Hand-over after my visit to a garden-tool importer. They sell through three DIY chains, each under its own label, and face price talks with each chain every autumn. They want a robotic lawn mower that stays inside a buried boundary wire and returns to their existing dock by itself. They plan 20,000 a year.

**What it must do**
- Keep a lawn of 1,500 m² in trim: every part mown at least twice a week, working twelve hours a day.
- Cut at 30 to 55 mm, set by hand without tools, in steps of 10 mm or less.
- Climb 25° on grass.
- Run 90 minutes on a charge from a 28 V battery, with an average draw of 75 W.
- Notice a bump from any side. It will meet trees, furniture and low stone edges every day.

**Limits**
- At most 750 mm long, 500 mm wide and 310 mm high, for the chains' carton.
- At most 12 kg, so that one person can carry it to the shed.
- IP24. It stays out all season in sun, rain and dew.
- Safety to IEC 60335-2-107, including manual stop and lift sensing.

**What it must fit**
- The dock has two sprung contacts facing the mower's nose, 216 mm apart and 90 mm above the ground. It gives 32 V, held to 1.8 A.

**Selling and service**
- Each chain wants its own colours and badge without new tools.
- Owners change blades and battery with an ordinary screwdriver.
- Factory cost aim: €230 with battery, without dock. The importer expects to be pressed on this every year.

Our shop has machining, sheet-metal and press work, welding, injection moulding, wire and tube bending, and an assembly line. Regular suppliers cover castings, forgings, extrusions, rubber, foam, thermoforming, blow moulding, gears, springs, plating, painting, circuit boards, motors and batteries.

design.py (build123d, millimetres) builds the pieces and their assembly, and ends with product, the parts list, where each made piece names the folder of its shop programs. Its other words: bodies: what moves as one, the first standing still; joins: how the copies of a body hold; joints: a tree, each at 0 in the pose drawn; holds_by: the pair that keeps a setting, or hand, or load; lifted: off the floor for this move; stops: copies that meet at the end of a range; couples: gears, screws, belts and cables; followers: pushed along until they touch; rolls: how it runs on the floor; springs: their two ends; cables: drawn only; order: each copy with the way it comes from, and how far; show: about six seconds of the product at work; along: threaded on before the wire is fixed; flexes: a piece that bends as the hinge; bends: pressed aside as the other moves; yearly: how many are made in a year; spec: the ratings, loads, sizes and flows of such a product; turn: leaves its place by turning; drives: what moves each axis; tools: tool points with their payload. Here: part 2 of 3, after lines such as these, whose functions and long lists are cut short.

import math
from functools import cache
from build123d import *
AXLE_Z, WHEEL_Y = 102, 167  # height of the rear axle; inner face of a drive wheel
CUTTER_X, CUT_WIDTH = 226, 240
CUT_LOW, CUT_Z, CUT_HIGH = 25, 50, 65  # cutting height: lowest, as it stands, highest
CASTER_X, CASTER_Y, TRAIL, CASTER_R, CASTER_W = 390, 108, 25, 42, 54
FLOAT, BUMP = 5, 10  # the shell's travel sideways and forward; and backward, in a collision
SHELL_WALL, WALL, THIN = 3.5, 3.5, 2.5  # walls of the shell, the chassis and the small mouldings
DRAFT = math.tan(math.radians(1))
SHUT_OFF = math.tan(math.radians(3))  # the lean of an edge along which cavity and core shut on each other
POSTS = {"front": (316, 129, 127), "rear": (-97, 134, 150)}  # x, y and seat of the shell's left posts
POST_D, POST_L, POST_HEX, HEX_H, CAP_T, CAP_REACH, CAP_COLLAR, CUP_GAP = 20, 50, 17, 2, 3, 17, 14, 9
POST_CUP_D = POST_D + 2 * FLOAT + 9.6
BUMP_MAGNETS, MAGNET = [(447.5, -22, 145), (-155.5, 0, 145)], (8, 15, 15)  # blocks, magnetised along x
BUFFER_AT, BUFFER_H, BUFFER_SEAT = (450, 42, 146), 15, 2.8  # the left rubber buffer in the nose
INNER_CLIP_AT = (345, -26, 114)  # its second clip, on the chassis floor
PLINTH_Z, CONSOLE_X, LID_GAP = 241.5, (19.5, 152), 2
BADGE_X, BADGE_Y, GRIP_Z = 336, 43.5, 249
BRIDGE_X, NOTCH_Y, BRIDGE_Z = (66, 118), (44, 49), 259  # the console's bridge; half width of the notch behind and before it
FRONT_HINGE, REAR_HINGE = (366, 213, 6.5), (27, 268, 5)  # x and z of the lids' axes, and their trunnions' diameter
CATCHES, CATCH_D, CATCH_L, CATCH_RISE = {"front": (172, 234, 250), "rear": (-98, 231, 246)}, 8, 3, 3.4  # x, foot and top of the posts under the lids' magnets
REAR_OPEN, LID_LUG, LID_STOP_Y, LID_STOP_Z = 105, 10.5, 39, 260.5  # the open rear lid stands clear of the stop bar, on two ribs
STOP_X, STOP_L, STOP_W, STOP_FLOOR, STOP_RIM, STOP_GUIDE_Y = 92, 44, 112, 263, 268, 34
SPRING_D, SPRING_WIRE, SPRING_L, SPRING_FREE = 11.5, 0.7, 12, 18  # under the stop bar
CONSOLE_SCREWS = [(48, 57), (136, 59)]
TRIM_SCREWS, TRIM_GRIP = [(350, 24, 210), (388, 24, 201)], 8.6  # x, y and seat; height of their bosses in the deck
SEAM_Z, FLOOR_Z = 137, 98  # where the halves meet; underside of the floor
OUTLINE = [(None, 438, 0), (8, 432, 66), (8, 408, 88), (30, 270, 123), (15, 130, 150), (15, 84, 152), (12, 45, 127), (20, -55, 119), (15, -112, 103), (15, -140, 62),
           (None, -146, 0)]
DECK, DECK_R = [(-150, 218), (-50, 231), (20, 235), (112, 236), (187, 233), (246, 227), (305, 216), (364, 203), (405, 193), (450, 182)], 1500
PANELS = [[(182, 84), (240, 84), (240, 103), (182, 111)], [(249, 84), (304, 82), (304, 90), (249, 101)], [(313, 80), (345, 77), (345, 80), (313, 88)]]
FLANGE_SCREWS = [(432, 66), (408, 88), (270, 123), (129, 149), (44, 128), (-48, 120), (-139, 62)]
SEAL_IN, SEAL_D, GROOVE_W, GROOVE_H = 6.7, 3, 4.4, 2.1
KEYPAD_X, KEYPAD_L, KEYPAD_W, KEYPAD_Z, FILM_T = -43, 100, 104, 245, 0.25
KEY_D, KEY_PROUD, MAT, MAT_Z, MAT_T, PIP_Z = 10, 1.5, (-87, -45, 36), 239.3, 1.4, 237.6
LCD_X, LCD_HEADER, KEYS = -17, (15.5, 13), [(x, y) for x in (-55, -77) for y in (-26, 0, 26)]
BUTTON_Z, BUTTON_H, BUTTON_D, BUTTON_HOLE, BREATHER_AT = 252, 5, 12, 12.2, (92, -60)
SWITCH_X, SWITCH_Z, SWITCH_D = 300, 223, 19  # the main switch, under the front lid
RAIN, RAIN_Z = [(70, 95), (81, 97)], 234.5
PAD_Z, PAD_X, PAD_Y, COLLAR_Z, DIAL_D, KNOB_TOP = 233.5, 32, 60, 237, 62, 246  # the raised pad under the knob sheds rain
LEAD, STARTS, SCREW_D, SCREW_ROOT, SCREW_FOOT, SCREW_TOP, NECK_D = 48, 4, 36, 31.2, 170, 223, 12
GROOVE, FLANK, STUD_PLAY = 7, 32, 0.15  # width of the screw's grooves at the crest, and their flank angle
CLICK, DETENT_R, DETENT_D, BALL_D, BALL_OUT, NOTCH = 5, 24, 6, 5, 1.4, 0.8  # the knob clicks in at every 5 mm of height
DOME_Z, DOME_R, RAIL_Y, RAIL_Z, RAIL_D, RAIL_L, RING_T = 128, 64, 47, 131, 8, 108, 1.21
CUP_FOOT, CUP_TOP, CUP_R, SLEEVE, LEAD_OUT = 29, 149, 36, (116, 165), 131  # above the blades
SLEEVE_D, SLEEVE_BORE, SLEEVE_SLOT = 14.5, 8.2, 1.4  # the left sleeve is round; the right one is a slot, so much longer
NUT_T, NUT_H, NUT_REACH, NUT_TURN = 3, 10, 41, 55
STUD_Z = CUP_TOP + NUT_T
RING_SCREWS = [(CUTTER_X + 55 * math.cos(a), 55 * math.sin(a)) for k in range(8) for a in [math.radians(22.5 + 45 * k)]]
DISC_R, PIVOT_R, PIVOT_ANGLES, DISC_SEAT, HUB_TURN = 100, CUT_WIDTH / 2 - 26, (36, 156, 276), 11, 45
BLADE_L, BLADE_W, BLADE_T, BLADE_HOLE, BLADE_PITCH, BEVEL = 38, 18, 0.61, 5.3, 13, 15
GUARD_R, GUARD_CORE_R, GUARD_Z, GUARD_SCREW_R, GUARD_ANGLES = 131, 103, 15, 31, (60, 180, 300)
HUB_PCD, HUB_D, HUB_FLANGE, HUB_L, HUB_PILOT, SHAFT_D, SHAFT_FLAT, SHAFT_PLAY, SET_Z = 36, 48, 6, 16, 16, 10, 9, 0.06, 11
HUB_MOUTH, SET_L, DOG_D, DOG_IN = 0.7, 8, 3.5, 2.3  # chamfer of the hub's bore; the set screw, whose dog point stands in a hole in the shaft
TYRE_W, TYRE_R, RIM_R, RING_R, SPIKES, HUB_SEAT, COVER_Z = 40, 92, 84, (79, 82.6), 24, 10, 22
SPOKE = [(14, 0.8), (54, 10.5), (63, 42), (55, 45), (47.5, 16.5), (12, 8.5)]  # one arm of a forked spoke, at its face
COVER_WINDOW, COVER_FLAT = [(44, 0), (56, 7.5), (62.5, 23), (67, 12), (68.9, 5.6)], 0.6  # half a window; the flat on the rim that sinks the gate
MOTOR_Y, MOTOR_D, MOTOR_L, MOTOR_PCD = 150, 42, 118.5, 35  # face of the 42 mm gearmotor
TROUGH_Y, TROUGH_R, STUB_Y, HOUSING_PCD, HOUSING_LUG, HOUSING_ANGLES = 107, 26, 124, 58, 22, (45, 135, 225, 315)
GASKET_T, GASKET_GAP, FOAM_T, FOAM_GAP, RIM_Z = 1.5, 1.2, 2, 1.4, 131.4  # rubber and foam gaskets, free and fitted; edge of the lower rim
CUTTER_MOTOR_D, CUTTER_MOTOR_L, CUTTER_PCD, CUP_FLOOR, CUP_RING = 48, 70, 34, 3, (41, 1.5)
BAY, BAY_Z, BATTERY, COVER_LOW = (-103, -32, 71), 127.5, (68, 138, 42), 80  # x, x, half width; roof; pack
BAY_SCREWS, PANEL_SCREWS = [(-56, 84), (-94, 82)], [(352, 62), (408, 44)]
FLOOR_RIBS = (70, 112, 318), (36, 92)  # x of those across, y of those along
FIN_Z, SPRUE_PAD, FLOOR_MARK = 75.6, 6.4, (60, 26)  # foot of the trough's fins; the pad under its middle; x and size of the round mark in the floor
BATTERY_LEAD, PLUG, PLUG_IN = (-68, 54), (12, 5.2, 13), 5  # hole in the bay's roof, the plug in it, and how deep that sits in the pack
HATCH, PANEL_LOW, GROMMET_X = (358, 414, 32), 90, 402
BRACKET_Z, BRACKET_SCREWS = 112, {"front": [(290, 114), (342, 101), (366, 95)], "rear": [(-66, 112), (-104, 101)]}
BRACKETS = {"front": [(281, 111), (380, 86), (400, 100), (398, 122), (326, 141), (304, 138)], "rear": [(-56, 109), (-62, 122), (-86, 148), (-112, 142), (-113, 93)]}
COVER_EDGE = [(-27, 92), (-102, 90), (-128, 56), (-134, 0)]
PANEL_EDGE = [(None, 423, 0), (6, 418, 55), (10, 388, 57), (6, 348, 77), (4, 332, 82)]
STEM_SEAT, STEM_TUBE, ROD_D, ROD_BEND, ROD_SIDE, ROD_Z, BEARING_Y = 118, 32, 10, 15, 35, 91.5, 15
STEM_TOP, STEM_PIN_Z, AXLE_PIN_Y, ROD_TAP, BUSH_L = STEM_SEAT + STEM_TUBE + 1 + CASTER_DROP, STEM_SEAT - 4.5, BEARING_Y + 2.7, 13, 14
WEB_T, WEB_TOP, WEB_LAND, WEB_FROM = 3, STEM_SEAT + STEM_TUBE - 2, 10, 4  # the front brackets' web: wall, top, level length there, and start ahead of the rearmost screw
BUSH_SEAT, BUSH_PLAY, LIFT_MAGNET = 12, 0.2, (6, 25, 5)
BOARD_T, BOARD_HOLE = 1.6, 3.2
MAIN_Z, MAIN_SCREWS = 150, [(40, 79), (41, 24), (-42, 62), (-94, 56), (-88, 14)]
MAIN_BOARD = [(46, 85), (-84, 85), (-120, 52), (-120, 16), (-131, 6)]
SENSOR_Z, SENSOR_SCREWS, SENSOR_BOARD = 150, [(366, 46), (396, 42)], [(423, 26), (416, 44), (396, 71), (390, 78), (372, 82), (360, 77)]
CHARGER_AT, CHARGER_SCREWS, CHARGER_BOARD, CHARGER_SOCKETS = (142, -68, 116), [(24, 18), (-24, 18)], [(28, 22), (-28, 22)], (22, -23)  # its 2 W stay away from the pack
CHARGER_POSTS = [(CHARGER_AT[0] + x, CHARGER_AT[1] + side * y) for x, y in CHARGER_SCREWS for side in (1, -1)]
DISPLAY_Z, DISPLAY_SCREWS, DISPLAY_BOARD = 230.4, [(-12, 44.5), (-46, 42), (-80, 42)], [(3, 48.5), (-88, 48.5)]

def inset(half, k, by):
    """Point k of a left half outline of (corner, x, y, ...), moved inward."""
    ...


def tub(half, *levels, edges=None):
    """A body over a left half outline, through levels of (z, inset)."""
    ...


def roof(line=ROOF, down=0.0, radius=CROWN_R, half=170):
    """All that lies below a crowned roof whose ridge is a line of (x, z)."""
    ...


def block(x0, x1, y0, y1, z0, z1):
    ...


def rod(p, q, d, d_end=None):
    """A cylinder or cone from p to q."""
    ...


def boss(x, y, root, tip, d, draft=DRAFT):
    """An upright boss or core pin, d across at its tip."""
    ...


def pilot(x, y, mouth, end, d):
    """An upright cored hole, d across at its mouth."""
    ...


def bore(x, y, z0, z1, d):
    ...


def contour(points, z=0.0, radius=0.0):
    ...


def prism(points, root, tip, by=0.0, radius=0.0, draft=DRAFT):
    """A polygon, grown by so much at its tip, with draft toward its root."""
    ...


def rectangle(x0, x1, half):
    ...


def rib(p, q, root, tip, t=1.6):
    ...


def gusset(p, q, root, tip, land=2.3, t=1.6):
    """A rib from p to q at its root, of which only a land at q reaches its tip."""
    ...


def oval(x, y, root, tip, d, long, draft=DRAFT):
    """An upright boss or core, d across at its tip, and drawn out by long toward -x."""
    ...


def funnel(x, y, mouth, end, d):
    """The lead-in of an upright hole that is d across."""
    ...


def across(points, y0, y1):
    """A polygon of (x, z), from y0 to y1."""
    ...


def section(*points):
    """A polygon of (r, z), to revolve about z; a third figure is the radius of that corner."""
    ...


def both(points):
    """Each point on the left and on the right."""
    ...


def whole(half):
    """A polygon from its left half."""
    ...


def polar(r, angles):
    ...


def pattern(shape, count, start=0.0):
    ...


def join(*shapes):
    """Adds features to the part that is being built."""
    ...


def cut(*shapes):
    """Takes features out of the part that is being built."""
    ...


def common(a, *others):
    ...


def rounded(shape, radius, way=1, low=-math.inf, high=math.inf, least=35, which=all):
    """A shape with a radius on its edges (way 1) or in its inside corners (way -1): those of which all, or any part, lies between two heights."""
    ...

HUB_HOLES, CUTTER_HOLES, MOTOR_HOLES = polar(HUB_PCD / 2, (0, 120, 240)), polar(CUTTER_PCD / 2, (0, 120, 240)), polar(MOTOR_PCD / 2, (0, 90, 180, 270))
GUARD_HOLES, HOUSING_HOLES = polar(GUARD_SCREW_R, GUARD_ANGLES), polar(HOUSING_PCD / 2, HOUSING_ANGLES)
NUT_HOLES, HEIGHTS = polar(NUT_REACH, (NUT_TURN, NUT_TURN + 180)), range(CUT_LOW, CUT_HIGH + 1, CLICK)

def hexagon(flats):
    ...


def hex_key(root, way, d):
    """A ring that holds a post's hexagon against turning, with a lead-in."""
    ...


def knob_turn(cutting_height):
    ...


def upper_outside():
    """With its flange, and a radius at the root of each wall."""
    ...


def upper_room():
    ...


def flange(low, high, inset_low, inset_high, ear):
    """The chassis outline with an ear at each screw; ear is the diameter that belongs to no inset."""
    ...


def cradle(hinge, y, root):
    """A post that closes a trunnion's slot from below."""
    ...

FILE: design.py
def make_upper_chassis():
    roof_z, rail_top, detent = PAD_Z - WALL, RAIL_Z + RAIL_L + 0.3, CUTTER_X + DETENT_R
    lid_stop = REAR_HINGE[0] - LID_LUG * math.sin(math.radians(REAR_OPEN - 90))
    # Bosses under the deck for the detent, the display board, the trim and the rain contacts
    inside = [boss(detent, 0, PAD_Z, PAD_Z - 7.8, 10)]
    inside += [boss(x, y, 250, DISPLAY_Z + BOARD_T, 6).cut(pilot(x, y, DISPLAY_Z, 251, 2.4)) for x, y in both(DISPLAY_SCREWS)]
    inside += [boss(x, y, 240, z - TRIM_GRIP, 9) for x, y, z in both(TRIM_SCREWS)] + [boss(x, y, 240, RAIN_Z - 5, 8) for x, y in RAIN]
    with BuildPart() as upper:
        join(upper_outside())
        join(*(boss(x, y, SEAM_Z + 1, SEAM_Z + 16, 8.6) for x, y in both(FLANGE_SCREWS)))
        join(*(boss(x, y, z - 6, z, 9) for x, y, z in both(TRIM_SCREWS)), *(boss(x, y, RAIN_Z - 4, RAIN_Z, 8) for x, y in RAIN))
        join(*(cradle(REAR_HINGE, side * (NOTCH_Y[0] + 2), PLINTH_Z - 1) for side in (1, -1)), *(cradle(FRONT_HINGE, side * (BADGE_Y - 2), 200) for side in (1, -1)))
        join(*(boss(x, 0, foot - 2, top, 7.4).cut(pilot(x, 0, top + 1, foot + 0.5, 2.9)) for x, foot, top in CATCHES.values()))
        # The collar round the height screw's neck, a turret for each rail's end, and the rear lid's stops
        join(boss(CUTTER_X, 0, PAD_Z - 1, COLLAR_Z, NECK_D + 8), *(boss(CUTTER_X, y, PAD_Z - 1, rail_top + THIN, 13) for y in (RAIL_Y, -RAIL_Y)))
        join(*(rib((11, y), (lid_stop, y), PLINTH_Z - 2, LID_STOP_Z, 2.6) for y in (LID_STOP_Y, -LID_STOP_Y)))
        cut(upper_room().cut(*inside), flange(SEAM_Z - 4, SEAM_Z, 1.9, 2.1, 17))
        skim = roof(DECK, 0.8, DECK_R)  # shallow panels in the shoulders
        cut(*(prism([(x, side * y) for x, y in panel], 240, 200, radius=1).cut(skim) for panel in PANELS for side in (1, -1)))
        cut(prism(rectangle(CUTTER_X - PAD_X - 10, CUTTER_X - PAD_X - 2, 0.6), 240, 200).cut(skim))  # the mark that the knob's ticks are read at
        cut(*(pilot(x, y, SEAM_Z - 1, SEAM_Z + 13.5, 3.5) for x, y in both(FLANGE_SCREWS)))
        cut(*(bore(x, y, 190, 246, 3.9) for x, y, *_ in both(CONSOLE_SCREWS + TRIM_SCREWS)), *(bore(x, y, 220, 240, 3.2) for x, y in RAIN))
        # The rails' sockets and the neck's bore, with funnels that find them as the top comes down; the gland of an O-ring 12 x 2; the detent's seat
        cut(*(hole for y in (RAIL_Y, -RAIL_Y) for hole in (boss(CUTTER_X, y, roof_z - 1, rail_top, RAIL_D + 0.1, 0.55 * DRAFT), funnel(CUTTER_X, y, roof_z, roof_z + 2.5, RAIL_D + 0.2))))
        cut(bore(CUTTER_X, 0, roof_z - 1, COLLAR_Z, NECK_D + 0.3), funnel(CUTTER_X, 0, roof_z, roof_z + 1.5, NECK_D + 0.3))
        cut(bore(CUTTER_X, 0, COLLAR_Z - 2.7, COLLAR_Z + 1, NECK_D + 3.2), funnel(CUTTER_X, 0, COLLAR_Z, COLLAR_Z - 0.6, NECK_D + 3.2))
        cut(bore(detent, 0, PAD_Z - 6.3, PAD_Z + 1, DETENT_D - 0.08))
        # Holes for the M19 main switch, the M12 push button, the breather, the 1602 LCD and the keys
        cut(boss(SWITCH_X, 0, SWITCH_Z + 1, SWITCH_Z - WALL - 1, SWITCH_D + 0.2), bore(STOP_X, 0, 240, 260, BUTTON_HOLE), bore(*BREATHER_AT, 230, 245, 5))
        cut(block(LCD_X - 12.5, LCD_X + 12.5, -36, 36, 238, 250), *(boss(x, y, 238, 250, KEY_D + 0.6, 0.55 * DRAFT) for x, y in KEYS))
    return upper.part


def lower_body(wall=0.0):
    body = tub(OUTLINE, (FLOOR_Z + wall, 15.5 + 0.4 * wall), (FLOOR_Z + 3 + 0.4 * wall, 12.5 + wall), (SEAM_Z - 1 + wall, 10 + wall))
    trough = rod((0, wall - TROUGH_Y, AXLE_Z), (0, TROUGH_Y - wall, AXLE_Z), 2 * (TROUGH_R - wall))
    dome = boss(CUTTER_X, 0, FLOOR_Z - 5, DOME_Z + wall, 2 * (DOME_R + wall), 0.1)
    bay = prism(rectangle(*BAY), FLOOR_Z - 5, BAY_Z + wall, wall, 3 + wall)
    return body.fuse(trough).cut(*(rounded(s, WALL / 2 + wall, low=FLOOR_Z) for s in (dome, bay)))


def motor_stub(side):
    """The stub and screw bosses that carry a motor housing."""
    at = lambda x, z, y: (x, side * y, AXLE_Z + z)
    solids = [rod(at(0, 0, TROUGH_Y - 1), at(0, 0, STUB_Y), 2 * TROUGH_R - 0.1, 2 * TROUGH_R - 0.7),
              *(rod(at(x, z, TROUGH_Y), at(x, z, STUB_Y), 8.4, 7.8) for x, z in HOUSING_HOLES)]
    holes = [rod(at(0, 0, TROUGH_Y - 4), at(0, 0, STUB_Y + 1), 43.6, 44.4), *(rod(at(x, z, TROUGH_Y + 4.4), at(x, z, STUB_Y + 1), 2.7, 3) for x, z in HOUSING_HOLES)]
    return solids, holes


def ear_gussets():
    """Two under the rim beside each flange screw."""
    out = []
    for at in FLANGE_SCREWS:
        k = min(range(len(OUTLINE)), key=lambda k: math.dist(OUTLINE[k][1:], at))
        way = (Vector(*inset(OUTLINE, k, 1)) - Vector(*OUTLINE[k][1:])).normalized()
        for beside in (5.6, -5.6):
            p, q = (Vector(*at) + Vector(-way.Y, way.X) * beside + way * deep for deep in (5, 15))
            out += [gusset((p.X, side * p.Y), (q.X, side * q.Y), RIM_Z + 0.5, RIM_Z - 11, 3.6) for side in (1, -1)]
    return out


def make_lower_chassis():
    floor, dome_top, low_stop = FLOOR_Z + WALL, DOME_Z + WALL, CUT_LOW + SLEEVE[0]
    tall = both(MAIN_SCREWS[:2] + SENSOR_SCREWS)
    inside = [boss(x, y, floor - 1, MAIN_Z, 6.4) for x, y in tall] + [boss(x, y, BAY_Z, MAIN_Z, 6) for x, y in both(MAIN_SCREWS[2:])]
    inside += [boss(x, y, floor - 1, FLOOR_Z + 14, 7.6) for x, y in both(BAY_SCREWS + PANEL_SCREWS)]
    inside += [boss(x, y, floor - 1, CHARGER_AT[2], 5.8).cut(pilot(x, y, CHARGER_AT[2] + 1, floor, 2.4)) for x, y in CHARGER_POSTS]
    inside.append(boss(*INNER_CLIP_AT[:2], floor - 1, INNER_CLIP_AT[2], 7.4).cut(pilot(*INNER_CLIP_AT[:2], INNER_CLIP_AT[2] + 1, floor, 2.9)))
    # Outside: the brackets' bosses with their gussets, and the trough's fins
    outside = [boss(x, y, RIM_Z, BRACKET_Z, 8.6) for screws in BRACKET_SCREWS.values() for x, y in both(screws)]
    outside += [rib((x, y), (x - way * 2.4, y - math.copysign(9, y)), RIM_Z, BRACKET_Z + 1, 1.8) for way, screws in zip((1, -1), BRACKET_SCREWS.values())
                for x, y in both(screws)]
    outside += [prism([(-TROUGH_R + 2, y - 1), (TROUGH_R - 2, y - 1), (TROUGH_R - 2, y + 1), (-TROUGH_R + 2, y + 1)], FLOOR_Z + 1, FIN_Z) for y in (-86, -43, 0, 43, 86)]
    outside.append(boss(0, 0, AXLE_Z - TROUGH_R + 1.5, FIN_Z, SPRUE_PAD))
    webs = [rib((x, -160), (x, 160), floor - 1, floor + 9, 2) for x in FLOOR_RIBS[0]]
    webs += [rib((TROUGH_R - 2, y), (end, y), floor - 1, floor + 8.5, 2) for half, end in zip(FLOOR_RIBS[1], (CUTTER_X - 57, FLOOR_RIBS[0][-1])) for y in (half, -half)]
    x0, x1, half = BAY
    guides = [((x, y), (x + way * 2.2, y)) for x, way in ((x0 - 1, 1), (x1 + 1, -1)) for y in (40, -40)]  # they centre the pack
    guides += [((x, side * (half + 1)), (x, side * (half - 1.7))) for x in (x0 + 18, x1 - 18) for side in (1, -1)]
    stubs = [motor_stub(side) for side in (1, -1)]
    with BuildPart() as lower:
        join(rounded(lower_body().fuse(tub(OUTLINE, (RIM_Z - 0.5, 11), (RIM_Z, 2.3), (SEAM_Z, 2.4))), WALL / 2, -1, least=5))
        join(*(boss(x, y, RIM_Z - 0.4, SEAM_Z, 12.2) for x, y in both(FLANGE_SCREWS)))
        join(*outside, *ear_gussets(), *stubs[0][0], *stubs[1][0], *(rib(p, q, BAY_Z + 1, BAY_Z - 16, 1.8) for p, q in guides))
        cut(rounded(lower_body(WALL), WALL / 2, 1, floor - 0.1, floor + 0.1, 80).cut(*webs), seal_ring(SEAM_Z - GROOVE_H, SEAM_Z + 1, GROOVE_W), *stubs[0][1], *stubs[1][1])
        # On the dome: the cup's collar, the rails' sockets, which are also the cup's lower stop, and the bellows ring's bosses
        join(*inside, boss(CUTTER_X, 0, dome_top - 1, dome_top + 8, 2 * CUP_R + 7), *(boss(CUTTER_X, y, dome_top - 1, low_stop, 16) for y in (RAIL_Y, -RAIL_Y)))
        join(*(boss(x, y, dome_top - 1, DOME_Z + 13.5, 7.4) for x, y in RING_SCREWS), *(bore(x, y, DOME_Z - 1.6, DOME_Z + 1, 6.4) for x, y in RING_SCREWS))
        cut(rod((CUTTER_X, 0, DOME_Z - 1), (CUTTER_X, 0, dome_top + 9), 2 * CUP_R + 2.6, 2 * CUP_R + 2.2), bore(FLOOR_MARK[0], 0, FLOOR_Z - 1, FLOOR_Z + 0.4, FLOOR_MARK[1]))
        cut(*(hole for y in (RAIL_Y, -RAIL_Y) for hole in (bore(CUTTER_X, y, RAIL_Z, low_stop, RAIL_D + 0.2), funnel(CUTTER_X, y, low_stop, low_stop - 0.8, RAIL_D + 0.2))),
            *(pilot(x, y, DOME_Z - 2, DOME_Z + 11.2, 2.9) for x, y in RING_SCREWS))
        # Crush ribs, 0.1 tight on the rails, hold them upright until the top is on
        join(*(bore(CUTTER_X + x, y + v, RAIL_Z - 0.2, low_stop - 1.2, 1.2) for y in (RAIL_Y, -RAIL_Y) for x, v in polar(RAIL_D / 2 + 0.55, range(0, 360, 90))))
        # Cores of the board posts, and pilot holes for the tapping screws
        cut(*(boss(x, y, FLOOR_Z - 1, MAIN_Z - 12, 2.8) for x, y in tall), *(pilot(x, y, MAIN_Z + 1, MAIN_Z - 10, 2.4) for x, y in tall))
        cut(*(pilot(x, y, MAIN_Z + 1, BAY_Z + WALL, 2.4) for x, y in both(MAIN_SCREWS[2:])),
            *(pilot(x, y, FLOOR_Z - 1, FLOOR_Z + 11.5, 2.9) for x, y in both(BAY_SCREWS + PANEL_SCREWS)))
        cut(*(bore(x, y, RIM_Z - 2, SEAM_Z + 1, 4.6) for x, y in both(FLANGE_SCREWS)),
            *(pilot(x, y, BRACKET_Z - 1, BRACKET_Z + 17, 3.6) for s in BRACKET_SCREWS.values() for x, y in both(s)))
        cut(prism(rectangle(*HATCH), FLOOR_Z - 1, floor + 1, radius=5), bore(*BATTERY_LEAD, BAY_Z - 1, BAY_Z + WALL + 1, 18))
    return lower.part


def seal_ring(low, high, width):
    return tub(OUTLINE, (low, SEAL_IN - width / 2), (high, SEAL_IN - width / 2)).cut(tub(OUTLINE, (low - 1, SEAL_IN + width / 2), (high + 1, SEAL_IN + width / 2)))


def make_seal_cord():
    with BuildPart() as cord:
        join(seal_ring(0, SEAL_D, SEAL_D))  # square sponge cord, 3 x 3, squeezed by 30%
    return cord.part


def frame_gasket(x0, x1, half, ears=()):
    """Closed-cell EPDM foam, squeezed by 30%."""
    with BuildPart() as gasket:
        with BuildSketch():
            with Locations(((x0 + x1) / 2, 0)):
                RectangleRounded(x1 - x0 + 9.6, 2 * half + 9.6, 8)
                RectangleRounded(x1 - x0, 2 * half, 5, mode=Mode.SUBTRACT)
            for x, y in ears:
                with Locations((x, math.copysign((abs(y) + half + 8.4) / 2, y))):
                    RectangleRounded(14.6, abs(y) - half + 6.4, 3)
                with Locations((x, y)):
                    Circle(4.1, mode=Mode.SUBTRACT)
        extrude(amount=FOAM_T)
    return gasket.part


def make_battery_gasket():
    return frame_gasket(*BAY, both(BAY_SCREWS))  # its ears go over the cover's bosses


def make_panel_gasket():
    return frame_gasket(*HATCH)  # it goes over the panel's spigot

def make_battery_cover():
    top, low = FLOOR_Z - FOAM_GAP, FLOOR_Z - FOAM_GAP - WALL
    edge = whole(COVER_EDGE)
    grip = [(x + 1.8, y) for x, y in edge[2:5]]
    with BuildPart() as cover:
        join(rounded(prism(edge, top, low, radius=4).fuse(prism(rectangle(*BAY), low + 1, COVER_LOW, WALL, 3 + WALL, 2 * DRAFT)), WALL / 2, -1))
        join(*(bore(x, y, low + 1, FLOOR_Z, 8) for x, y in both(BAY_SCREWS)), *(rib((BAY[0] + 2, y), (COVER_EDGE[0][0] - 3, y), low + 1, low - 6, 1.8) for y in (77, -77)))
        join(*(rib(a, b, low + 1, COVER_LOW + 4, 2.4) for a, b in zip(grip, grip[1:])))  # the grip edge under the tail
        join(*(rib((x - 1.4, y), (x + 5, y), low + 1, COVER_LOW + 6, 1.6) for y in range(-48, 49, 8) for x in [COVER_EDGE[3][0] + 1.8 + abs(y) * 6 / 56]))
        cut(rounded(prism(rectangle(*BAY), top + 1, COVER_LOW + WALL, 0, 3, 2 * DRAFT), WALL / 2, high=low))
        cut(*(bore(x, y, low - 1, FLOOR_Z + 1, 3.9) for x, y in both(BAY_SCREWS)))
        cut(prism(rectangle(-95, -52, 46), COVER_LOW - 1, COVER_LOW + 0.4, radius=4))  # recess for the rating label
    return cover.part


def make_battery_pad():
    with BuildPart() as pad:
        with BuildSketch():
            RectangleRounded(BAY[1] - BAY[0] - WALL, 2 * BAY[2] - WALL, 4)
            RectangleRounded(BATTERY[0] - 14, BATTERY[1] - 28, 6, mode=Mode.SUBTRACT)
        extrude(amount=3)
    return pad.part


def panel_body(wall=0.0):
    return tub(PANEL_EDGE, (PANEL_LOW + wall, 3 + wall), (FLOOR_Z - 2, wall + 0.05), (FLOOR_Z - 0.3 + wall, wall * 0.96))


def make_front_panel():
    seat = FLOOR_Z - WALL
    with BuildPart() as panel:
        join(panel_body())
        cut(rounded(panel_body(THIN), THIN / 2, high=FLOOR_Z - 1))
        for top, by in ((FLOOR_Z - FOAM_GAP, 3.6), (FLOOR_Z + 2, -0.2)):  # the bead that presses the gasket, and the spigot
            join(prism(rectangle(*HATCH), PANEL_LOW + 1, top, by, 5 + by).cut(prism(rectangle(*HATCH), top + 0.1, PANEL_LOW, by - 1.9, 3.1 + by)))
        join(*(boss(x, y, PANEL_LOW + 1, FLOOR_Z, 11.6) for x, y in both(PANEL_SCREWS)))
        cut(*(boss(x, y, PANEL_LOW - 1, seat, 7.6) for x, y in both(PANEL_SCREWS)), *(bore(x, y, seat - 1, FLOOR_Z + 1, 3.9) for x, y in both(PANEL_SCREWS)))
        cut(bore(GROMMET_X, 0, PANEL_LOW - 1, PANEL_LOW + 4, 10))
    return panel.part


def stem_funnels(side):
    return [funnel(CASTER_X, side * CASTER_Y, z, z + way * 0.6, BUSH_SEAT) for z, way in ((STEM_SEAT, 1), (STEM_SEAT + STEM_TUBE, -1))]


def bracket(end):
    """The left bracket at the front or rear: a ribbed plate with the tower of a shell post, and in front the caster's tube."""
    x, y, seat = POSTS[end]
    plate, low, top, screws = BRACKET_Z - 3, BRACKET_Z - 10, seat + POST_L - CUP_GAP, BRACKET_SCREWS[end]
    caster = (CASTER_X, CASTER_Y)
    d, long = (25, 0) if end == "front" else (POST_CUP_D, BUMP - FLOAT)
    lines = [((x, y), s) for s in screws] + list(zip(screws, screws[1:]))
    if end == "front":
        lines += [((x + 4, y + 7), (CASTER_X, CASTER_Y + 9)), (screws[2], caster), (screws[1], (356, 126))]
        towers = [rod((x, y, plate), (x, y, seat), d, d - 0.8), rod((*caster, plate), (*caster, STEM_SEAT + 3), 28, 27.4), boss(*caster, STEM_SEAT + 2, STEM_SEAT + STEM_TUBE, 17)]
        # A web on the plate ties the caster's tube to the rearmost screw
        towers.append(gusset((screws[0][0] + WEB_FROM, screws[0][1]), caster, BRACKET_Z - 1, WEB_TOP, WEB_LAND, WEB_T))
    else:
        towers = [oval(x, y, plate, top, d - 1.1 * DRAFT * (top - plate), long, 0.55 * DRAFT)]
    with BuildPart() as arm:
        join(rounded(prism(BRACKETS[end], plate, BRACKET_Z, radius=5).fuse(*towers), 1.2, -1, BRACKET_Z - 0.1))
        join(*(rib(a, b, plate + 1, low + 0.5, 1.8) for a, b in lines))
        join(*(boss(*s, plate, low + 0.2, 12) for s in screws))
        if end == "front":
            join(boss(x, y, plate, low, d - 0.24), boss(*caster, plate, low, 27.76))
            cut(*(rounded(s, 1.5, low=plate) for s in (boss(x, y, low - 1, seat - 3, d - 6.6, 0.6 * DRAFT), boss(*caster, low - 1, STEM_SEAT, 22))))
            # One reamed 12 H7 bore takes both flanged bushes 10 x 12 x 15, pressed in
            cut(bore(*caster, STEM_SEAT - 1, STEM_SEAT + STEM_TUBE + 1, BUSH_SEAT), *stem_funnels(1))
        else:  # the cup round the post limits the shell's float; its rim lies well under the cap's screws
            join(oval(x, y, plate, low, d - 2 * DRAFT * (plate - low), long))
            cut(rounded(oval(x, y, top + 1, seat, POST_D + 3.1 + 2 * FLOAT, long, 0.55 * DRAFT), 1.5, high=top), bore(x - 15, y, seat - 4, seat + 1, 3))
            cut(rounded(oval(x, y, low - 1, seat - 3, d - 6.6, long, 0.6 * DRAFT), 1.5, low=plate))
        join(hex_key(seat, 1, POST_D + 3).translate((x, y, 0)))
        cut(bore(x, y, seat - 4, seat + 1, 5.5))
        cut(*(boss(*s, low - 1, plate, 8.8) for s in screws), *(bore(*s, plate - 1, BRACKET_Z + 1, 4.6) for s in screws))
    return arm.part


def mirrored(part):
    with BuildPart() as other:
        join(part.mirror(Plane.XZ))
    return other.part


def make_front_left_bracket():
    return bracket("front")


def make_front_right_bracket():
    return mirrored(bracket("front"))


def make_rear_left_bracket():
    return bracket("rear")


def make_rear_right_bracket():
    return mirrored(bracket("rear"))


def circuit_board(outline, screws):
    with BuildPart() as board:
        with BuildSketch():
            add(Face(contour(whole(outline))))
            with Locations(*both(screws)):
                Circle(BOARD_HOLE / 2, mode=Mode.SUBTRACT)
        extrude(amount=BOARD_T, dir=(0, 0, 1))
    return board.part


def make_main_board():
    return circuit_board(MAIN_BOARD, MAIN_SCREWS)


def make_sensor_board():
    return circuit_board(SENSOR_BOARD, SENSOR_SCREWS)


def make_charger_board():
    return circuit_board(CHARGER_BOARD, CHARGER_SCREWS)


def make_display_board():
    return circuit_board(DISPLAY_BOARD, DISPLAY_SCREWS)


def make_display_window():
    with BuildPart() as film:
        with BuildSketch():
            RectangleRounded(40, 90, 5)
        extrude(amount=FILM_T)
    return film.part


def make_keymat():
    """Its frame is squeezed between the display board and the deck, where a bead seals; a pip under each key stands 0.5 over its switch."""
    foot, sheet, bead = DISPLAY_Z + BOARD_T - 0.7, MAT_Z, KEYPAD_Z - WALL + 0.2
    with BuildPart() as mat:
        join(prism(rectangle(*MAT), sheet, sheet + MAT_T, radius=3), prism(rectangle(*MAT), sheet, foot, -0.6, 2.4))
        cut(prism(rectangle(*MAT), foot - 1, sheet, -3, 1))
        join(prism(rectangle(*MAT), sheet + 1, bead, -1.3, 1.7).cut(prism(rectangle(*MAT), bead + 0.1, sheet, -2.3, 0.7)))
        for x, y in KEYS:
            join(boss(x, y, sheet + 0.5, KEYPAD_Z + KEY_PROUD, KEY_D - 0.2), boss(x, y, sheet + 0.5, PIP_Z, 4))
        fillet(mat.edges().group_by(Axis.Z)[-1], 1)
    return mat.part


# ---------------------------------------------------------------- drive wheels; z runs outward from the inner face


def wheel_keys():
    return pattern(prism(rectangle(RIM_R - 2, RIM_R + 2.5, 1.2), 3, TYRE_W - 6, draft=0.6 * DRAFT), SPIKES)


def make_wheel_body():
    with BuildPart() as body:
        revolve(section((HUB_PILOT / 2, HUB_SEAT), (HUB_D / 2 + 0.6, HUB_SEAT), (HUB_D / 2 + 2, 0), (RIM_R - 1.6, 0), (RIM_R - 1.5, 3), (RIM_R, 3),
                        (RIM_R - 0.5, TYRE_W - 3),
                        (RING_R[1], TYRE_W - 3), (RING_R[1], TYRE_W), (RING_R[0] + 0.2, TYRE_W), (RING_R[0] - 0.2, 3),
                        (HUB_D / 2 + 4.6, 3), (HUB_D / 2 + 3.2, HUB_SEAT + 3.5), (HUB_PILOT / 2, HUB_SEAT + 3.5)), Axis.Z)
        join(*pattern(rib((HUB_D / 2 + 2.6, 0), (RING_R[0] + 1.2, 0), 2, HUB_SEAT + 3, 1.8), 12, 15), *wheel_keys())
        join(*(boss(x, y, 2, COVER_Z, 7).cut(boss(x, y, COVER_Z + 1, 3, 3, 0.55 * DRAFT)) for x, y in polar(55, (60, 180, 300))))
        cut(*pattern(block(67.6, 71.6, -5.6, 5.6, -1, 3.5), 3), *(bore(x, y, 5, 20, 4.5) for x, y in HUB_HOLES))
    return body.part


def spike():
    """A spike of the row along the inner face."""
    ends = [Wire.make_polygon([(r, -w, z0), (r, w, z0), (r, w, z1), (r, -w, z1)])
            for r, w, z0, z1 in ((TYRE_R - 2, 5, 0.6, 12), (TYRE_R + 6, 3, 1.1, 10), (AXLE_Z, 1.2, 2.2, 8.2))]
    return Solid.make_loft(ends, True)


def make_tread():
    with BuildPart() as tread:
        revolve(section((RIM_R - 1.6, 0), (TYRE_R - 1.2, 0), (TYRE_R - 0.4, 0.8), (TYRE_R, TYRE_W / 2), (TYRE_R - 0.4, TYRE_W - 0.8), (TYRE_R - 1.2, TYRE_W),
                        (RING_R[1], TYRE_W),
                        (RING_R[1], TYRE_W - 3), (RIM_R - 0.5, TYRE_W - 3), (RIM_R, 3), (RIM_R - 1.5, 3)), Axis.Z)
        join(*pattern(spike(), SPIKES, 180 / SPIKES), *pattern(spike().mirror(Plane.XY.offset(TYRE_W / 2)), SPIKES))
        cut(*wheel_keys())
    return tread.part


def cover_relief(wall=0.0):
    """Hub and forked spokes, as they stand up from the dish."""
    arms = [prism([(x, side * y) for x, y in SPOKE], COVER_Z - 1 - wall, TYRE_W - 5 - wall, -wall, draft=0.2) for side in (1, -1)]
    return boss(0, 0, COVER_Z - 2 - wall, TYRE_W - 3.5 - wall, 43 - 2 * wall, 0.25).fuse(*(s for arm in arms for s in pattern(arm, 3)))


def cover_dish(wall=0.0):
    """What lies behind the face of the dish."""
    r = RING_R[0]
    profile = section((0, 10 - wall), (0, COVER_Z + 2 - wall), (67 + 0.6 * wall, COVER_Z + 2 - wall), (73 + 0.8 * wall, TYRE_W - 5 - 0.6 * wall),
                      (76.5 + 0.4 * wall, TYRE_W - 0.5 - wall),
                      (r + wall, TYRE_W - 0.5 - wall), (r + wall, 10 - wall))
    return Solid.revolve(profile, 360, Axis.Z)


def cover_windows():
    return pattern(prism(whole(COVER_WINDOW), TYRE_W + 2, COVER_Z - 0.5, draft=0.7 * DRAFT), 3)


def hook_taper():
    return prism(rectangle(60, 80, 4), TYRE_W, -4, draft=SHUT_OFF)


def make_wheel_cover():
    hook = across([(69, COVER_Z + 3), (71, COVER_Z + 5), (70.5, -3.5), (69.3, -3.5), (66.9, -0.9), (66.9, -0.1), (68.7, -0.1)], -6, 6)
    frames = pattern(prism(whole(COVER_WINDOW), COVER_Z + 6, COVER_Z, 1.2), 3)  # behind each window the wall ends in a land
    with BuildPart() as cover:
        join(rounded(cover_dish().fuse(common(cover_relief(), bore(0, 0, 0, 60, 150))), 1, -1, high=COVER_Z + 2.1, which=any))
        cut(rounded(cover_dish(2).fuse(common(cover_relief(2), bore(0, 0, 0, 60, 147))), 1, 1, COVER_Z - 1, TYRE_W - 4).cut(*frames), *cover_windows())
        cut(prism(rectangle(-90, COVER_FLAT - RING_R[0], 15), TYRE_W, TYRE_W - 2.6))
        join(*pattern(common(hook, hook_taper()), 3))
    return cover.part


def make_motor_housing():
    """z runs outward from the gasket. The gearmotor's 26 pilot sits in its end wall, and a shaft seal 10 x 22 x 7 in its nose."""
    face = MOTOR_Y - STUB_Y - GASKET_GAP
    with BuildPart() as housing:
        revolve(section((22.2, 0), (TROUGH_R - 0.2, 0), (TROUGH_R - 0.8, face + 3), (TROUGH_R - 1.8, face + 4), (13.7, face + 4), (13.5, face + 10.4),
                        (7, face + 10.4), (7, face + 9),
                        (11, face + 9), (11, face + 2.6), (11.4, face + 2.2), (13.05, face + 2.2), (13.05, face + 0.4), (13.45, face), (21.7, face)), Axis.Z)
        join(*(boss(x, y, 0, HOUSING_LUG, 8) for x, y in HOUSING_HOLES))
        join(*(bore(x, y, -GASKET_GAP, 1, 6.6) for x, y in HOUSING_HOLES))  # these pass the gasket and bear on the chassis
        cut(*(boss(x, y, HOUSING_LUG + 1, -2, 3.8, 0.55 * DRAFT) for x, y in HOUSING_HOLES), *(bore(x, y, face - 1, face + 5, 4.4) for x, y in MOTOR_HOLES))
    return housing.part


def make_motor_gasket():
    with BuildPart() as gasket:
        with BuildSketch():
            Circle(TROUGH_R + 0.2)
            with PolarLocations(HOUSING_PCD / 2, 4, 45):
                Circle(5.6)
                Circle(3.4, mode=Mode.SUBTRACT)
            Circle(22.2, mode=Mode.SUBTRACT)
        extrude(amount=GASKET_T)
    return gasket.part


def d_shaft(z0, z1, play=0.0):
    """The motors' 10 mm shaft with its flat toward -x."""
    return bore(0, 0, z0, z1, SHAFT_D + play).cut(block(-9, SHAFT_D / 2 - SHAFT_FLAT - play / 2, -9, 9, z0 - 1, z1 + 1))


def hub_body():
    return Solid.revolve(section((0, HUB_MOUTH - HUB_L), (SHAFT_D / 2, HUB_MOUTH - HUB_L), (SHAFT_D / 2 + HUB_MOUTH, -HUB_L), (10.2, -HUB_L), (10.7, 0.5 - HUB_L),
                                 (11, -HUB_FLANGE - 1), (12, -HUB_FLANGE),
                                 (HUB_D / 2 - 0.15, -HUB_FLANGE), (HUB_D / 2, 0), (HUB_PILOT / 2 - 0.1, 0), (HUB_PILOT / 2 - 0.17, 2), (HUB_PILOT / 2 - 0.65, 2.5),
                                 (0, 2.5)), 360, Axis.Z)


def make_hub():
    """One hub serves both wheels and the disc; z = 0 is its face."""
    with BuildPart() as hub:
        join(hub_body())
        cut(d_shaft(-HUB_L - 1, 4, SHAFT_PLAY))
        with PolarLocations(HUB_PCD / 2, 3):
            Hole(2)  # M4
        cut(rod((0, 0, -SET_Z), (-15, 0, -SET_Z), 5))  # M5
    return hub.part


# ---------------------------------------------------------------- casters


def make_caster_rod():
    top, axle = STEM_TOP, (-TRAIL, -BEARING_Y, CASTER_R)
    with BuildPart() as bent:
        with BuildLine():
            FilletPolyline((0, 0, top), (0, 0, ROD_Z), (-TRAIL, ROD_SIDE, ROD_Z), (-TRAIL, ROD_SIDE, CASTER_R), axle, radius=ROD_BEND)
        with BuildSketch(Plane.XY.offset(top)):
            Circle(ROD_D / 2)
        sweep()
        for start, way in (((0, 0, top), Vector(0, 0, -1)), (axle, Vector(0, 1, 0))):  # M5
            cut(rod(start, Vector(start) + way * ROD_TAP, 5), rod(start, Vector(start) + way * (ROD_TAP + 3), 4.2))
        # Holes for two 3 mm spring pins, each where the rod's bending is neutral
        cut(rod((0, -9, STEM_PIN_Z), (0, 9, STEM_PIN_Z), 3), rod((-TRAIL - 9, AXLE_PIN_Y, CASTER_R), (9 - TRAIL, AXLE_PIN_Y, CASTER_R), 3))
    return bent.part


def make_caster_half():
    """Two of these, welded at z = 0, are a wheel; each seats a 6800 bearing."""
    w, r = CASTER_W / 2, CASTER_R
    with BuildPart() as half:
        with BuildSketch(Plane.XZ):
            with BuildLine():
                Spline((r, 0), (r - 1.2, 12), (r - 4.5, 22), (r - 10, w), tangents=((-0.03, 1), (-1, 0.35)))
                Polyline((r - 10, w), (r - 13, w), (r - 14, w - 1), (14, w - 1), (13, BEARING_Y), (9.9, BEARING_Y), (9.62, BEARING_Y - 0.4), (9.57, BEARING_Y - 5),
                         (8.2, BEARING_Y - 5),
                         (8.5, 0), (11.2, 0), (11.8, BEARING_Y - 3), (15.2, BEARING_Y - 2.5), (16.2, w - 3.6), (r - 11, w - 3.4))
                Spline((r - 11, w - 3.4), (r - 6.6, 20), (r - 4, 11.5), (r - 3, 0))
                Line((r - 3, 0), (r, 0))
            make_face()
        revolve(axis=Axis.Z)
        join(*(rod((x, y, BEARING_Y - 5.2), (x, y, BEARING_Y - 0.8), 1.3, 1.1) for x, y in polar(10, range(0, 360, 60))))  # crush ribs, 0.2 tight on the bearing
        join(*(boss(x, y, w - 2.5, 0, 6.4).cut(pilot(x, y, -1, w - 3.5, 3.4)) for x, y in polar(24, (45, 225))))
        join(*(boss(x, y, w - 2.5, 0, 3.8).fuse(bore(x, y, -2.5, 1, 3.2)) for x, y in polar(24, (135, 315))))
    return half.part


# ---------------------------------------------------------------- cutter and height; z = 0 is the underside of the blades


def groove_width(r):
    """Along the axis, at that radius of the height screw."""
    return GROOVE - 2 * (SCREW_D / 2 - r) * math.tan(math.radians(FLANK))


def make_height_screw():
    """z is the product's. Its right-hand grooves pass the nut's studs; the plain neck runs in an O-ring, and one flat clocks the knob."""
    low, high, neck, tip = SCREW_ROOT / 2, SCREW_D / 2 + 0.6, NECK_D / 2, KNOB_TOP - THIN
    shoulder, start = PAD_Z - WALL - 0.2, CUT_Z + STUD_Z - 5 * LEAD / 6
    profile = section((low, -groove_width(low) / 2), (high, -groove_width(high) / 2), (high, groove_width(high) / 2), (low, groove_width(low) / 2))
    half_turn = Solid.sweep(profile, Edge.make_helix(LEAD, LEAD / 2, (low + high) / 2), is_frenet=True)
    with BuildPart() as screw:
        revolve(section((low - 1.2, SCREW_FOOT), (SCREW_D / 2 - 1, SCREW_FOOT), (SCREW_D / 2, SCREW_FOOT + 1), (SCREW_D / 2, SCREW_TOP), (low - 1, SCREW_TOP + 1.5),
                        (9.2, SCREW_TOP + 3), (9, shoulder), (neck, shoulder), (neck, COLLAR_Z - 0.4), (5.2, COLLAR_Z + 0.6), (5.1, tip - 0.8), (4.3, tip), (1.2, tip),
                        (1.1, tip - 8), (0, tip - 8), (0, tip - 9.8), (3.2, tip - 9.8), (3.3, shoulder - 2.5), (6.3, shoulder - 2.8), (6.5, SCREW_TOP + 0.5),
                        (low - 1.7, SCREW_TOP - 1.5)), Axis.Z)
        for k in range(3):
            cut(*pattern(half_turn.translate((0, 0, start + k * LEAD / 2)), STARTS, NUT_TURN + 60 + 180 * k))
        cut(across([(4.1, COLLAR_Z + 0.6), (8, COLLAR_Z + 0.6), (8, KNOB_TOP), (3.95, KNOB_TOP)], -8, 8))
    return screw.part


def make_height_nut():
    """It bridges the cup; four conical studs run in the screw's grooves."""
    r, ends = SCREW_D / 2 + 0.3, (STUD_Z - NUT_H / 2, STUD_Z + NUT_H / 2)
    stud_d = lambda at: groove_width(at) * math.cos(math.atan(LEAD / (2 * math.pi * at))) - 2 * STUD_PLAY
    root, tip = r + 0.8, SCREW_ROOT / 2 + 0.4
    with BuildPart() as nut:
        with BuildSketch(Plane.XY.offset(CUP_TOP)):
            Polygon(*whole([(NUT_REACH + 5, 4.5), (0, r + 2), (-NUT_REACH - 5, 4.5)])[::-1], align=None, rotation=NUT_TURN)
            with Locations(*NUT_HOLES):
                Circle(1.95, mode=Mode.SUBTRACT)
        extrude(amount=NUT_T, dir=(0, 0, 1))
        join(*(boss(0, 0, STUD_Z, z, 2 * r + 5.4) for z in ends))
        join(*pattern(rib((r + 1.5, 0), (CUP_R - 1.7, 0), CUP_TOP + 1, ends[0] + 0.2, 2.4), 2, NUT_TURN))  # these centre it in the cup's rim
        cut(*(hole for z in ends for hole in (boss(0, 0, z, STUD_Z, 2 * r), funnel(0, 0, z, z + math.copysign(0.6, STUD_Z - z), 2 * r + 0.2))))
        join(*pattern(rod((root, 0, STUD_Z), (tip, 0, STUD_Z), stud_d(root), stud_d(tip)), STARTS, NUT_TURN))
    return nut.part


def knob_body(wall=0.0):
    r = DIAL_D / 2 - wall
    return Solid.revolve(section((0, PAD_Z + 1 - wall), (r, PAD_Z + 1 - wall), (r - 0.3, KNOB_TOP - 2 - 0.6 * wall), (r - 2.3 + 0.4 * wall, KNOB_TOP - wall), (0, KNOB_TOP - wall)), 360, Axis.Z)


def make_knob():
    """It hangs the screw from the deck's collar. Each height has a notch for the detent, and a tick, which grows with the height."""
    socket = boss(0, 0, COLLAR_Z - 1, KNOB_TOP - THIN, 10.4, 0.7 * DRAFT).cut(across([(4.2, COLLAR_Z - 2), (8, COLLAR_Z - 2), (8, KNOB_TOP), (4.05, KNOB_TOP)], -8, 8))
    ball_top = PAD_Z + 1 + BALL_OUT
    notch = rod((DETENT_R - 3, 0, ball_top - BALL_D / 2 - 0.05), (DETENT_R + 3, 0, ball_top - BALL_D / 2 - 0.05), BALL_D + 0.1)
    hub = boss(0, 0, KNOB_TOP - 1, COLLAR_Z, NECK_D + 5.6)
    ring = boss(0, 0, KNOB_TOP - 1, ball_top - NOTCH, 2 * DETENT_R + 2).cut(boss(0, 0, PAD_Z, KNOB_TOP, 2 * DETENT_R - 2.3))
    with BuildPart() as knob:
        join(knob_body())
        cut(rounded(knob_body(THIN).cut(hub, ring).clean(), 0.4 * THIN, low=KNOB_TOP - THIN - 0.1))
        join(*pattern(rib((8, 0), (DETENT_R, 0), KNOB_TOP - 1, COLLAR_Z + 2), 6, 30))
        cut(socket, funnel(0, 0, COLLAR_Z, COLLAR_Z + 0.6, 10.6), bore(0, 0, KNOB_TOP - 4, KNOB_TOP + 1, 3.2), *(notch.rotate(Axis.Z, -knob_turn(h)) for h in HEIGHTS))
        cut(*pattern(boss(DIAL_D / 2 + 3, 0, KNOB_TOP + 1, PAD_Z, 7.8, 0.03), 18))  # flutes for the fingers
        for k, h in enumerate(HEIGHTS):
            cut(block(DIAL_D / 2 - 7 - 1.2 * k, DIAL_D / 2 - 4, -0.5, 0.5, KNOB_TOP - 0.4, KNOB_TOP + 1).rotate(Axis.Z, 180 - knob_turn(h)))
    return knob.part


def sleeve_funnels(y):
    return [funnel(0, y, z, z + way * 1.6, SLEEVE_BORE) for z, way in zip(SLEEVE, (1, -1))]


def lead_notch():
    """The motor's leads leave the cup through it."""
    return prism(rectangle(-CUP_R - 3, 3 - CUP_R, 7.5), CUP_TOP + 1, LEAD_OUT - 8, draft=SHUT_OFF)


def make_motor_cup():
    """It hangs from the nut on its own axis, so that its two long sleeves only guide it."""
    floor, middle = CUP_FOOT + CUP_FLOOR, sum(SLEEVE) / 2
    slot = [oval(SLEEVE_SLOT / 2, 0, z, middle, SLEEVE_BORE, SLEEVE_SLOT, 0.55 * DRAFT).rotate(Axis.Z, 90).translate((0, -RAIL_Y, 0)) for z in (SLEEVE[0] - 1, SLEEVE[1] + 1)]
    room = rounded(rod((0, 0, floor), (0, 0, CUP_TOP + 1), 2 * CUP_R - 4.8, 2 * CUP_R - 2.6), CUP_FLOOR / 2, high=middle)
    with BuildPart() as cup:
        join(rod((0, 0, CUP_FOOT), (0, 0, CUP_TOP), 2 * CUP_R, 2 * CUP_R + 2.2), *(boss(x, y, CUP_TOP, CUP_TOP - 13, 9) for x, y in NUT_HOLES))
        join(*(boss(0, y, CUP_TOP, end, SLEEVE_D, 0.55 * DRAFT) for y in (RAIL_Y, -RAIL_Y) for end in SLEEVE), rib((0, -RAIL_Y), (0, RAIL_Y), CUP_TOP, SLEEVE[0] + 0.5, 3.4))
        cut(room.cut(*(boss(x, y, floor - 1, floor + 11, 7.4) for x, y in GUARD_HOLES)), lead_notch())
        cut(bore(0, RAIL_Y, SLEEVE[0] - 1, SLEEVE[1] + 1, SLEEVE_BORE), *slot)
        cut(*sleeve_funnels(RAIL_Y), *sleeve_funnels(-RAIL_Y))
        cut(*(pilot(x, y, CUP_FOOT - 1, CUP_FOOT + 11.5, 2.9) for x, y in GUARD_HOLES), *(pilot(x, y, CUP_TOP + 1, CUP_TOP - 11, 2.9) for x, y in NUT_HOLES))
        r = CUP_RING[0] / 2  # groove for an O-ring 41 x 1.5 under the motor, outside its screws
        cut(bore(0, 0, floor - 1.15, floor + 1, 2 * r + 3.8).cut(bore(0, 0, floor - 2, floor + 2, 2 * r - 0.2)))
        cut(bore(0, 0, CUP_FOOT - 1, floor + 1, 22.1), *(bore(x, y, CUP_FOOT - 1, floor + 1, 4.4) for x, y in CUTTER_HOLES))
    return cup.part


def bellows_line():
    """The middle of the bellows' wall, as (r, z), from the cup's foot up to the chassis."""
    low, high = CUP_FOOT - 0.6, DOME_Z - CUT_Z - 1.2
    return [(39.5 + 8.5 * (k % 2), low + (high - low) * k / 10) for k in range(11)]


def make_bellows():
    """Its flanges are 2 thick and are squeezed to 1.6."""
    line, low, high = bellows_line()[1:-1], CUP_FOOT - 1.8, DOME_Z - CUT_Z + 0.2
    with BuildPart() as bellows:
        revolve(section((25, low), (40.6, low), (40.6, low + 1.6), *((r + 1.1, z) for r, z in line), (40.9, high - 2), (51.4, high - 2), (51.4, high), (38.4, high),
                        (38.4, high - 1.8),
                        *((r - 1.1, z) for r, z in line[::-1]), (38.6, low + 2), (25, low + 2)), Axis.Z)
        cut(*(bore(x, y, low - 1, low + 3, 6.8) for x, y in GUARD_HOLES))
    return bellows.part


def make_bellows_ring():
    with BuildPart() as ring:
        with BuildSketch():
            Circle(61)
            Circle(49.5, mode=Mode.SUBTRACT)
            with Locations(*((x - CUTTER_X, y) for x, y in RING_SCREWS)):
                Circle(1.95, mode=Mode.SUBTRACT)
        extrude(amount=RING_T)
    return ring.part


def guard_gaps():
    """The guard is open to the grass in front and behind."""
    middle = boss(0, 0, -6, 26, 2 * (GUARD_CORE_R - (26 - GUARD_Z) * SHUT_OFF), SHUT_OFF)
    return pattern(prism([(10, 0), (150, -186), (150, 186)], 25, -5, -0.2, draft=SHUT_OFF).cut(middle), 2)


def make_guard():
    with BuildPart() as guard:
        revolve(section((25, 25), (38, 25, 1.5), (40.5, GUARD_Z, 4.5), (GUARD_R - 11.4, GUARD_Z, 1.5), (GUARD_R - 5, GUARD_Z - 4.7, 1.5), (GUARD_R - 3, -1), (GUARD_R, -1),
                        (GUARD_R - 2.3, GUARD_Z - 3),
                        (GUARD_R - 10.4, GUARD_Z + 3), (42.8, GUARD_Z + 3, 1.5), (40.4, CUP_FOOT - 1.6), (25, CUP_FOOT - 1.6)), Axis.Z)
        join(*pattern(rib((41, 0), (GUARD_CORE_R - 4, 0), GUARD_Z + 2.5, GUARD_Z + 7), 12, 15), *(bore(x, y, 26, CUP_FOOT, 6.4) for x, y in GUARD_HOLES))
        cut(*guard_gaps(), *(bore(x, y, 24, CUP_FOOT + 1, 3.9) for x, y in GUARD_HOLES))
    return guard.part


def make_disc():
    pivots = polar(PIVOT_R, PIVOT_ANGLES)
    with BuildPart() as disc:
        revolve(section((HUB_PILOT / 2, DISC_SEAT - 3.5), (29, DISC_SEAT - 3.5), (29.2, 5.5), (31, 5.5), (31.3, 7.5), (58, 4.6), (DISC_R - 1, 2), (DISC_R, 3),
                        (DISC_R - 0.2, 8), (DISC_R - 2.2, 8),
                        (DISC_R - 2.5, 4.9, 1.4), (58, 7.4), (29.2, DISC_SEAT - 0.4, 1.4), (28.8, 19), (27, 19), (26.7, DISC_SEAT, 1.4), (HUB_PILOT / 2, DISC_SEAT)), Axis.Z)
        join(*(rod((x, y, 1), (x, y, 4), 10.3, 10.5) for x, y in pivots), *(rod((x, y, 4), (x, y, 10.5), 10.5, 10.2) for x, y in pivots))
        cut(*(bore(x, y, 0, 8.4, 5) for x, y in pivots), *(bore(x, y, 5, 12, 4.5).rotate(Axis.Z, HUB_TURN) for x, y in HUB_HOLES))  # M4 inserts; M4 screws
    return disc.part


def make_blade():
    """It swings on the hole at the origin, and is turned end for end when worn."""
    land = BLADE_T / math.tan(math.radians(BEVEL))
    with BuildPart() as blade:
        with BuildSketch():
            with Locations((BLADE_PITCH / 2, 0)):
                Rectangle(BLADE_L, BLADE_W)
                with GridLocations(BLADE_PITCH, 0, 2, 1):
                    Circle(BLADE_HOLE / 2, mode=Mode.SUBTRACT)
        extrude(amount=BLADE_T)
        with BuildSketch(Plane.YZ):
            Polygon((BLADE_W / 2, 0), (BLADE_W / 2, BLADE_T), (BLADE_W / 2 - land, BLADE_T), align=None)
            mirror(about=Plane.YZ)
        extrude(amount=BLADE_L, both=True, mode=Mode.SUBTRACT)
    return blade.part


# ---------------------------------------------------------------- bought parts


def turned(*points):
    with BuildPart() as part:
        revolve(section(*points), Axis.Z)
    return part.part


def make_ring(inner, outer, length):
    return turned((inner / 2, 0), (outer / 2, 0), (outer / 2, length), (inner / 2, length))


def make_stop_spring():
    return make_ring(SPRING_D - 2 * SPRING_WIRE, SPRING_D, SPRING_L)

def make_pin(d, length):
    return turned((0, 0), (d / 2 - 0.3, 0), (d / 2, 0.6), (d / 2, length - 0.6), (d / 2 - 0.3, length), (0, length))


def make_screw(d, length, tapping=True):
    """Pan head with a cross recess."""
    r, h = (0.95 * d, 0.83 * d) if tapping else {3: (2.8, 2.4), 4: (4, 3.1), 5: (4.75, 3.7)}[d]
    tip = [(0.1 * d, -length), (d / 2, 0.8 * d - length)] if tapping else [(0.38 * d, -length), (d / 2, 0.12 * d - length)]
    with BuildPart() as screw:
        revolve(section((0, -length), *tip, (d / 2, 0), (r, 0), (r, 0.55 * h), (0.65 * r, h), (0, h)), Axis.Z)
        with Locations((0, 0, h)):
            Box(1.05 * r, 0.22 * r, h, mode=Mode.SUBTRACT)
            Box(0.22 * r, 1.05 * r, h, mode=Mode.SUBTRACT)
    return screw.part


def make_socket_screw(d, length, head, key):
    """A cap screw, or with head 0 a set screw with a dog point."""
    tip = [(0.38 * d, -length), (d / 2, 0.12 * d - length)] if head else [(DOG_D / 2, -length), (DOG_D / 2, d / 2 - length), (d / 2, 0.6 * d - length)]
    with BuildPart() as screw:
        revolve(section((0, -length), *tip, (d / 2, 0), *([(head / 2, 0), (head / 2, d), (0, d)] if head else [(0, 0)])), Axis.Z)
        with BuildSketch(Plane.XY.offset(d if head else 0)):
            RegularPolygon(key / 2, 6, major_radius=False)
        extrude(amount=-d / 2, mode=Mode.SUBTRACT)
    return screw.part


def make_nut(d, flats, high):
    with BuildPart() as nut:
        with BuildSketch():
            RegularPolygon(flats / 2, 6, major_radius=False)
            Circle(d / 2, mode=Mode.SUBTRACT)
        extrude(amount=high)
    return nut.part


def make_blade_screw():
    with BuildPart() as screw:
        revolve(section((0, -7), (1.6, -7), (2, -6.5), (2, -1), (2.5, -1), (2.5, 0), (4.5, 0), (4.5, 1), (3.4, 2), (0, 2)), Axis.Z)
        with Locations((0, 0, 2)):
            Box(4.4, 0.9, 3, mode=Mode.SUBTRACT)
            Box(0.9, 4.4, 3, mode=Mode.SUBTRACT)
    return screw.part


def make_motor_case(d, length, pilot_d, holes):
    """The face lies on z = 0, with the shaft along +z."""
    with BuildPart() as case:
        revolve(section((0, -length), (8, -length), (9, 3 - length), (d / 2 - 1, 3 - length), (d / 2, 4 - length), (d / 2, -0.5), (d / 2 - 0.5, 0), (pilot_d / 2, 0),
                        (pilot_d / 2, 2),
                        (SHAFT_D / 2 + 0.05, 2), (SHAFT_D / 2 + 0.05, -20), (0, -20)), Axis.Z)
        cut(*(bore(x, y, -8, 1, 4) for x, y in holes))
    return case.part


def make_motor_shaft(length):
    """The hub stops at the end of the flat, where its set screw finds the hole."""
    flat = SHAFT_D / 2 - SHAFT_FLAT
    with BuildPart() as shaft:
        revolve(section((0, -19.9), (SHAFT_D / 2, -19.9), (SHAFT_D / 2, length - 0.6), (SHAFT_D / 2 - 0.6, length), (0, length)), Axis.Z)
        cut(block(-9, flat, -9, 9, length - HUB_L + HUB_MOUTH, length + 1), rod((-9, 0, length - SET_Z), (flat + DOG_IN, 0, length - SET_Z), DOG_D + 0.1))
    return shaft.part


def make_insert():
    return turned((2, -6), (2.5, -6), (2.5, 0), (2, 0))


def make_shaft_seal():
    return turned((10.6, 0), (11, 0.7), (11, 6.3), (10.6, 6.8), (9.4, 6.8), (9.3, 2), (7.1, 2), (7.1, 5.3), (7.5, 6.2), (6.6, 6.6), (5, 5), (6.4, 2), (6.5, 0))


def make_post_plate():
    with BuildPart() as plate:
        join(prism(hexagon(POST_HEX), 0, HEX_H, draft=0), bore(0, 0, HEX_H, HEX_H + 1, POST_D), bore(0, 0, HEX_H + 1, 11, 8))
        cut(bore(0, 0, -1, 10, 5))
    return plate.part


def make_post_rubber():
    r, low, top = POST_D / 2, HEX_H + 1, POST_L - HEX_H - 1
    return turned((4, low), (r, low), (r, 8), (7, 17), (7, POST_L - 17), (r, POST_L - 8), (r, top), (4, top), (4, POST_L - 11), (0, POST_L - 11), (0, 11), (4, 11))


def make_bush():
    """As it is before it is pressed into its 12 H7 seat."""
    inner, outer = (ROD_D + BUSH_PLAY) / 2, BUSH_SEAT / 2 + 0.04
    return turned((inner, -BUSH_L), (outer - 0.3, -BUSH_L), (outer, 0.8 - BUSH_L), (outer, 0), (9, 0), (9, 1), (inner, 1))


def make_buffer():
    return turned((1.65, 0), (7.5, 0), (6.5, -BUFFER_H), (3.4, -BUFFER_H), (3.4, -BUFFER_SEAT), (1.65, -BUFFER_SEAT))


def make_bump_magnet():
    with BuildPart() as magnet:
        Box(*MAGNET, align=(Align.CENTER, Align.CENTER, Align.MIN))
    return magnet.part


def make_detent():
    """z = 0 is the underside of its collar; its spring is not drawn."""
    r, inner = DETENT_D / 2, BALL_D / 2 + 0.03
    return turned((0, -6), (r - 0.4, -6), (r, -5.3), (r, 0), (r + 0.25, 0), (r + 0.25, 1), (inner, 1), (inner, -4.2), (0, -4.2))


def make_detent_ball():
    with BuildPart() as ball:
        Sphere(BALL_D / 2)
    return ball.part


def make_grommet():
    """Its 4 mm bore is drawn stretched round the 5 mm cable."""
    return turned((2.5, -2), (7, -2), (7.5, 0), (5, 0), (5, THIN), (7, THIN), (6.5, THIN + 2), (2.5, THIN + 2))


def make_o_ring(inner, cord):
    with BuildPart() as ring:
        Torus((inner + cord) / 2, cord / 2)
    return ring.part


def make_button_body(d, length):
    """A panel push button with a thread of d, and two tabs under it."""
    r = d / 2
    with BuildPart() as body:
        revolve(section((0, -length), (r - 1, -length), (r - 1, -12), (r, -12), (r, 0), (r * 7 / 6, 0), (r * 7 / 6, 0.7), (r + 0.2, 1.5), (r - 1.4, 1.5), (r - 1.4, -4.1),
                        (0, -4.1)), Axis.Z)
        with Locations((d / 5, 0, -length - 2.5), (-d / 5, 0, -length - 2.5)):
            Box(0.5, d / 5, 5)
    return body.part


def make_battery():
    with BuildPart() as pack:
        with BuildSketch():
            RectangleRounded(*BATTERY[:2], 6)
        extrude(amount=BATTERY[2])
        chamfer(pack.edges().group_by(Axis.Z)[-1], 2)
        with Locations((BATTERY_LEAD[0] - (BAY[0] + BAY[1]) / 2, BATTERY_LEAD[1], BATTERY[2])):  # its MR30 socket
            Box(PLUG[0], PLUG[1] - 0.06, 2 * PLUG_IN, mode=Mode.SUBTRACT)
    return pack.part


def make_battery_plug():
    with BuildPart() as plug:
        Box(*PLUG, align=(Align.CENTER, Align.CENTER, Align.MIN))
    return plug.part


def make_lcd():
    """A 1602 module on its pin header and a spacer."""
    with BuildPart() as lcd:
        with Locations((*LCD_HEADER, 1.25), (-LCD_HEADER[0], 0, 1.25)):
            Box(2.5, 40.6, 2.5)
        with Locations((0, 0, 3.3)):
            Box(36, 80, 1.6)
        with Locations((0, 0, 7.9)):
            Box(24.3, 71.3, 7.6)
        with Locations((0, 0, 11.7)):
            Box(16, 64.5, 1, mode=Mode.SUBTRACT)
    return lcd.part
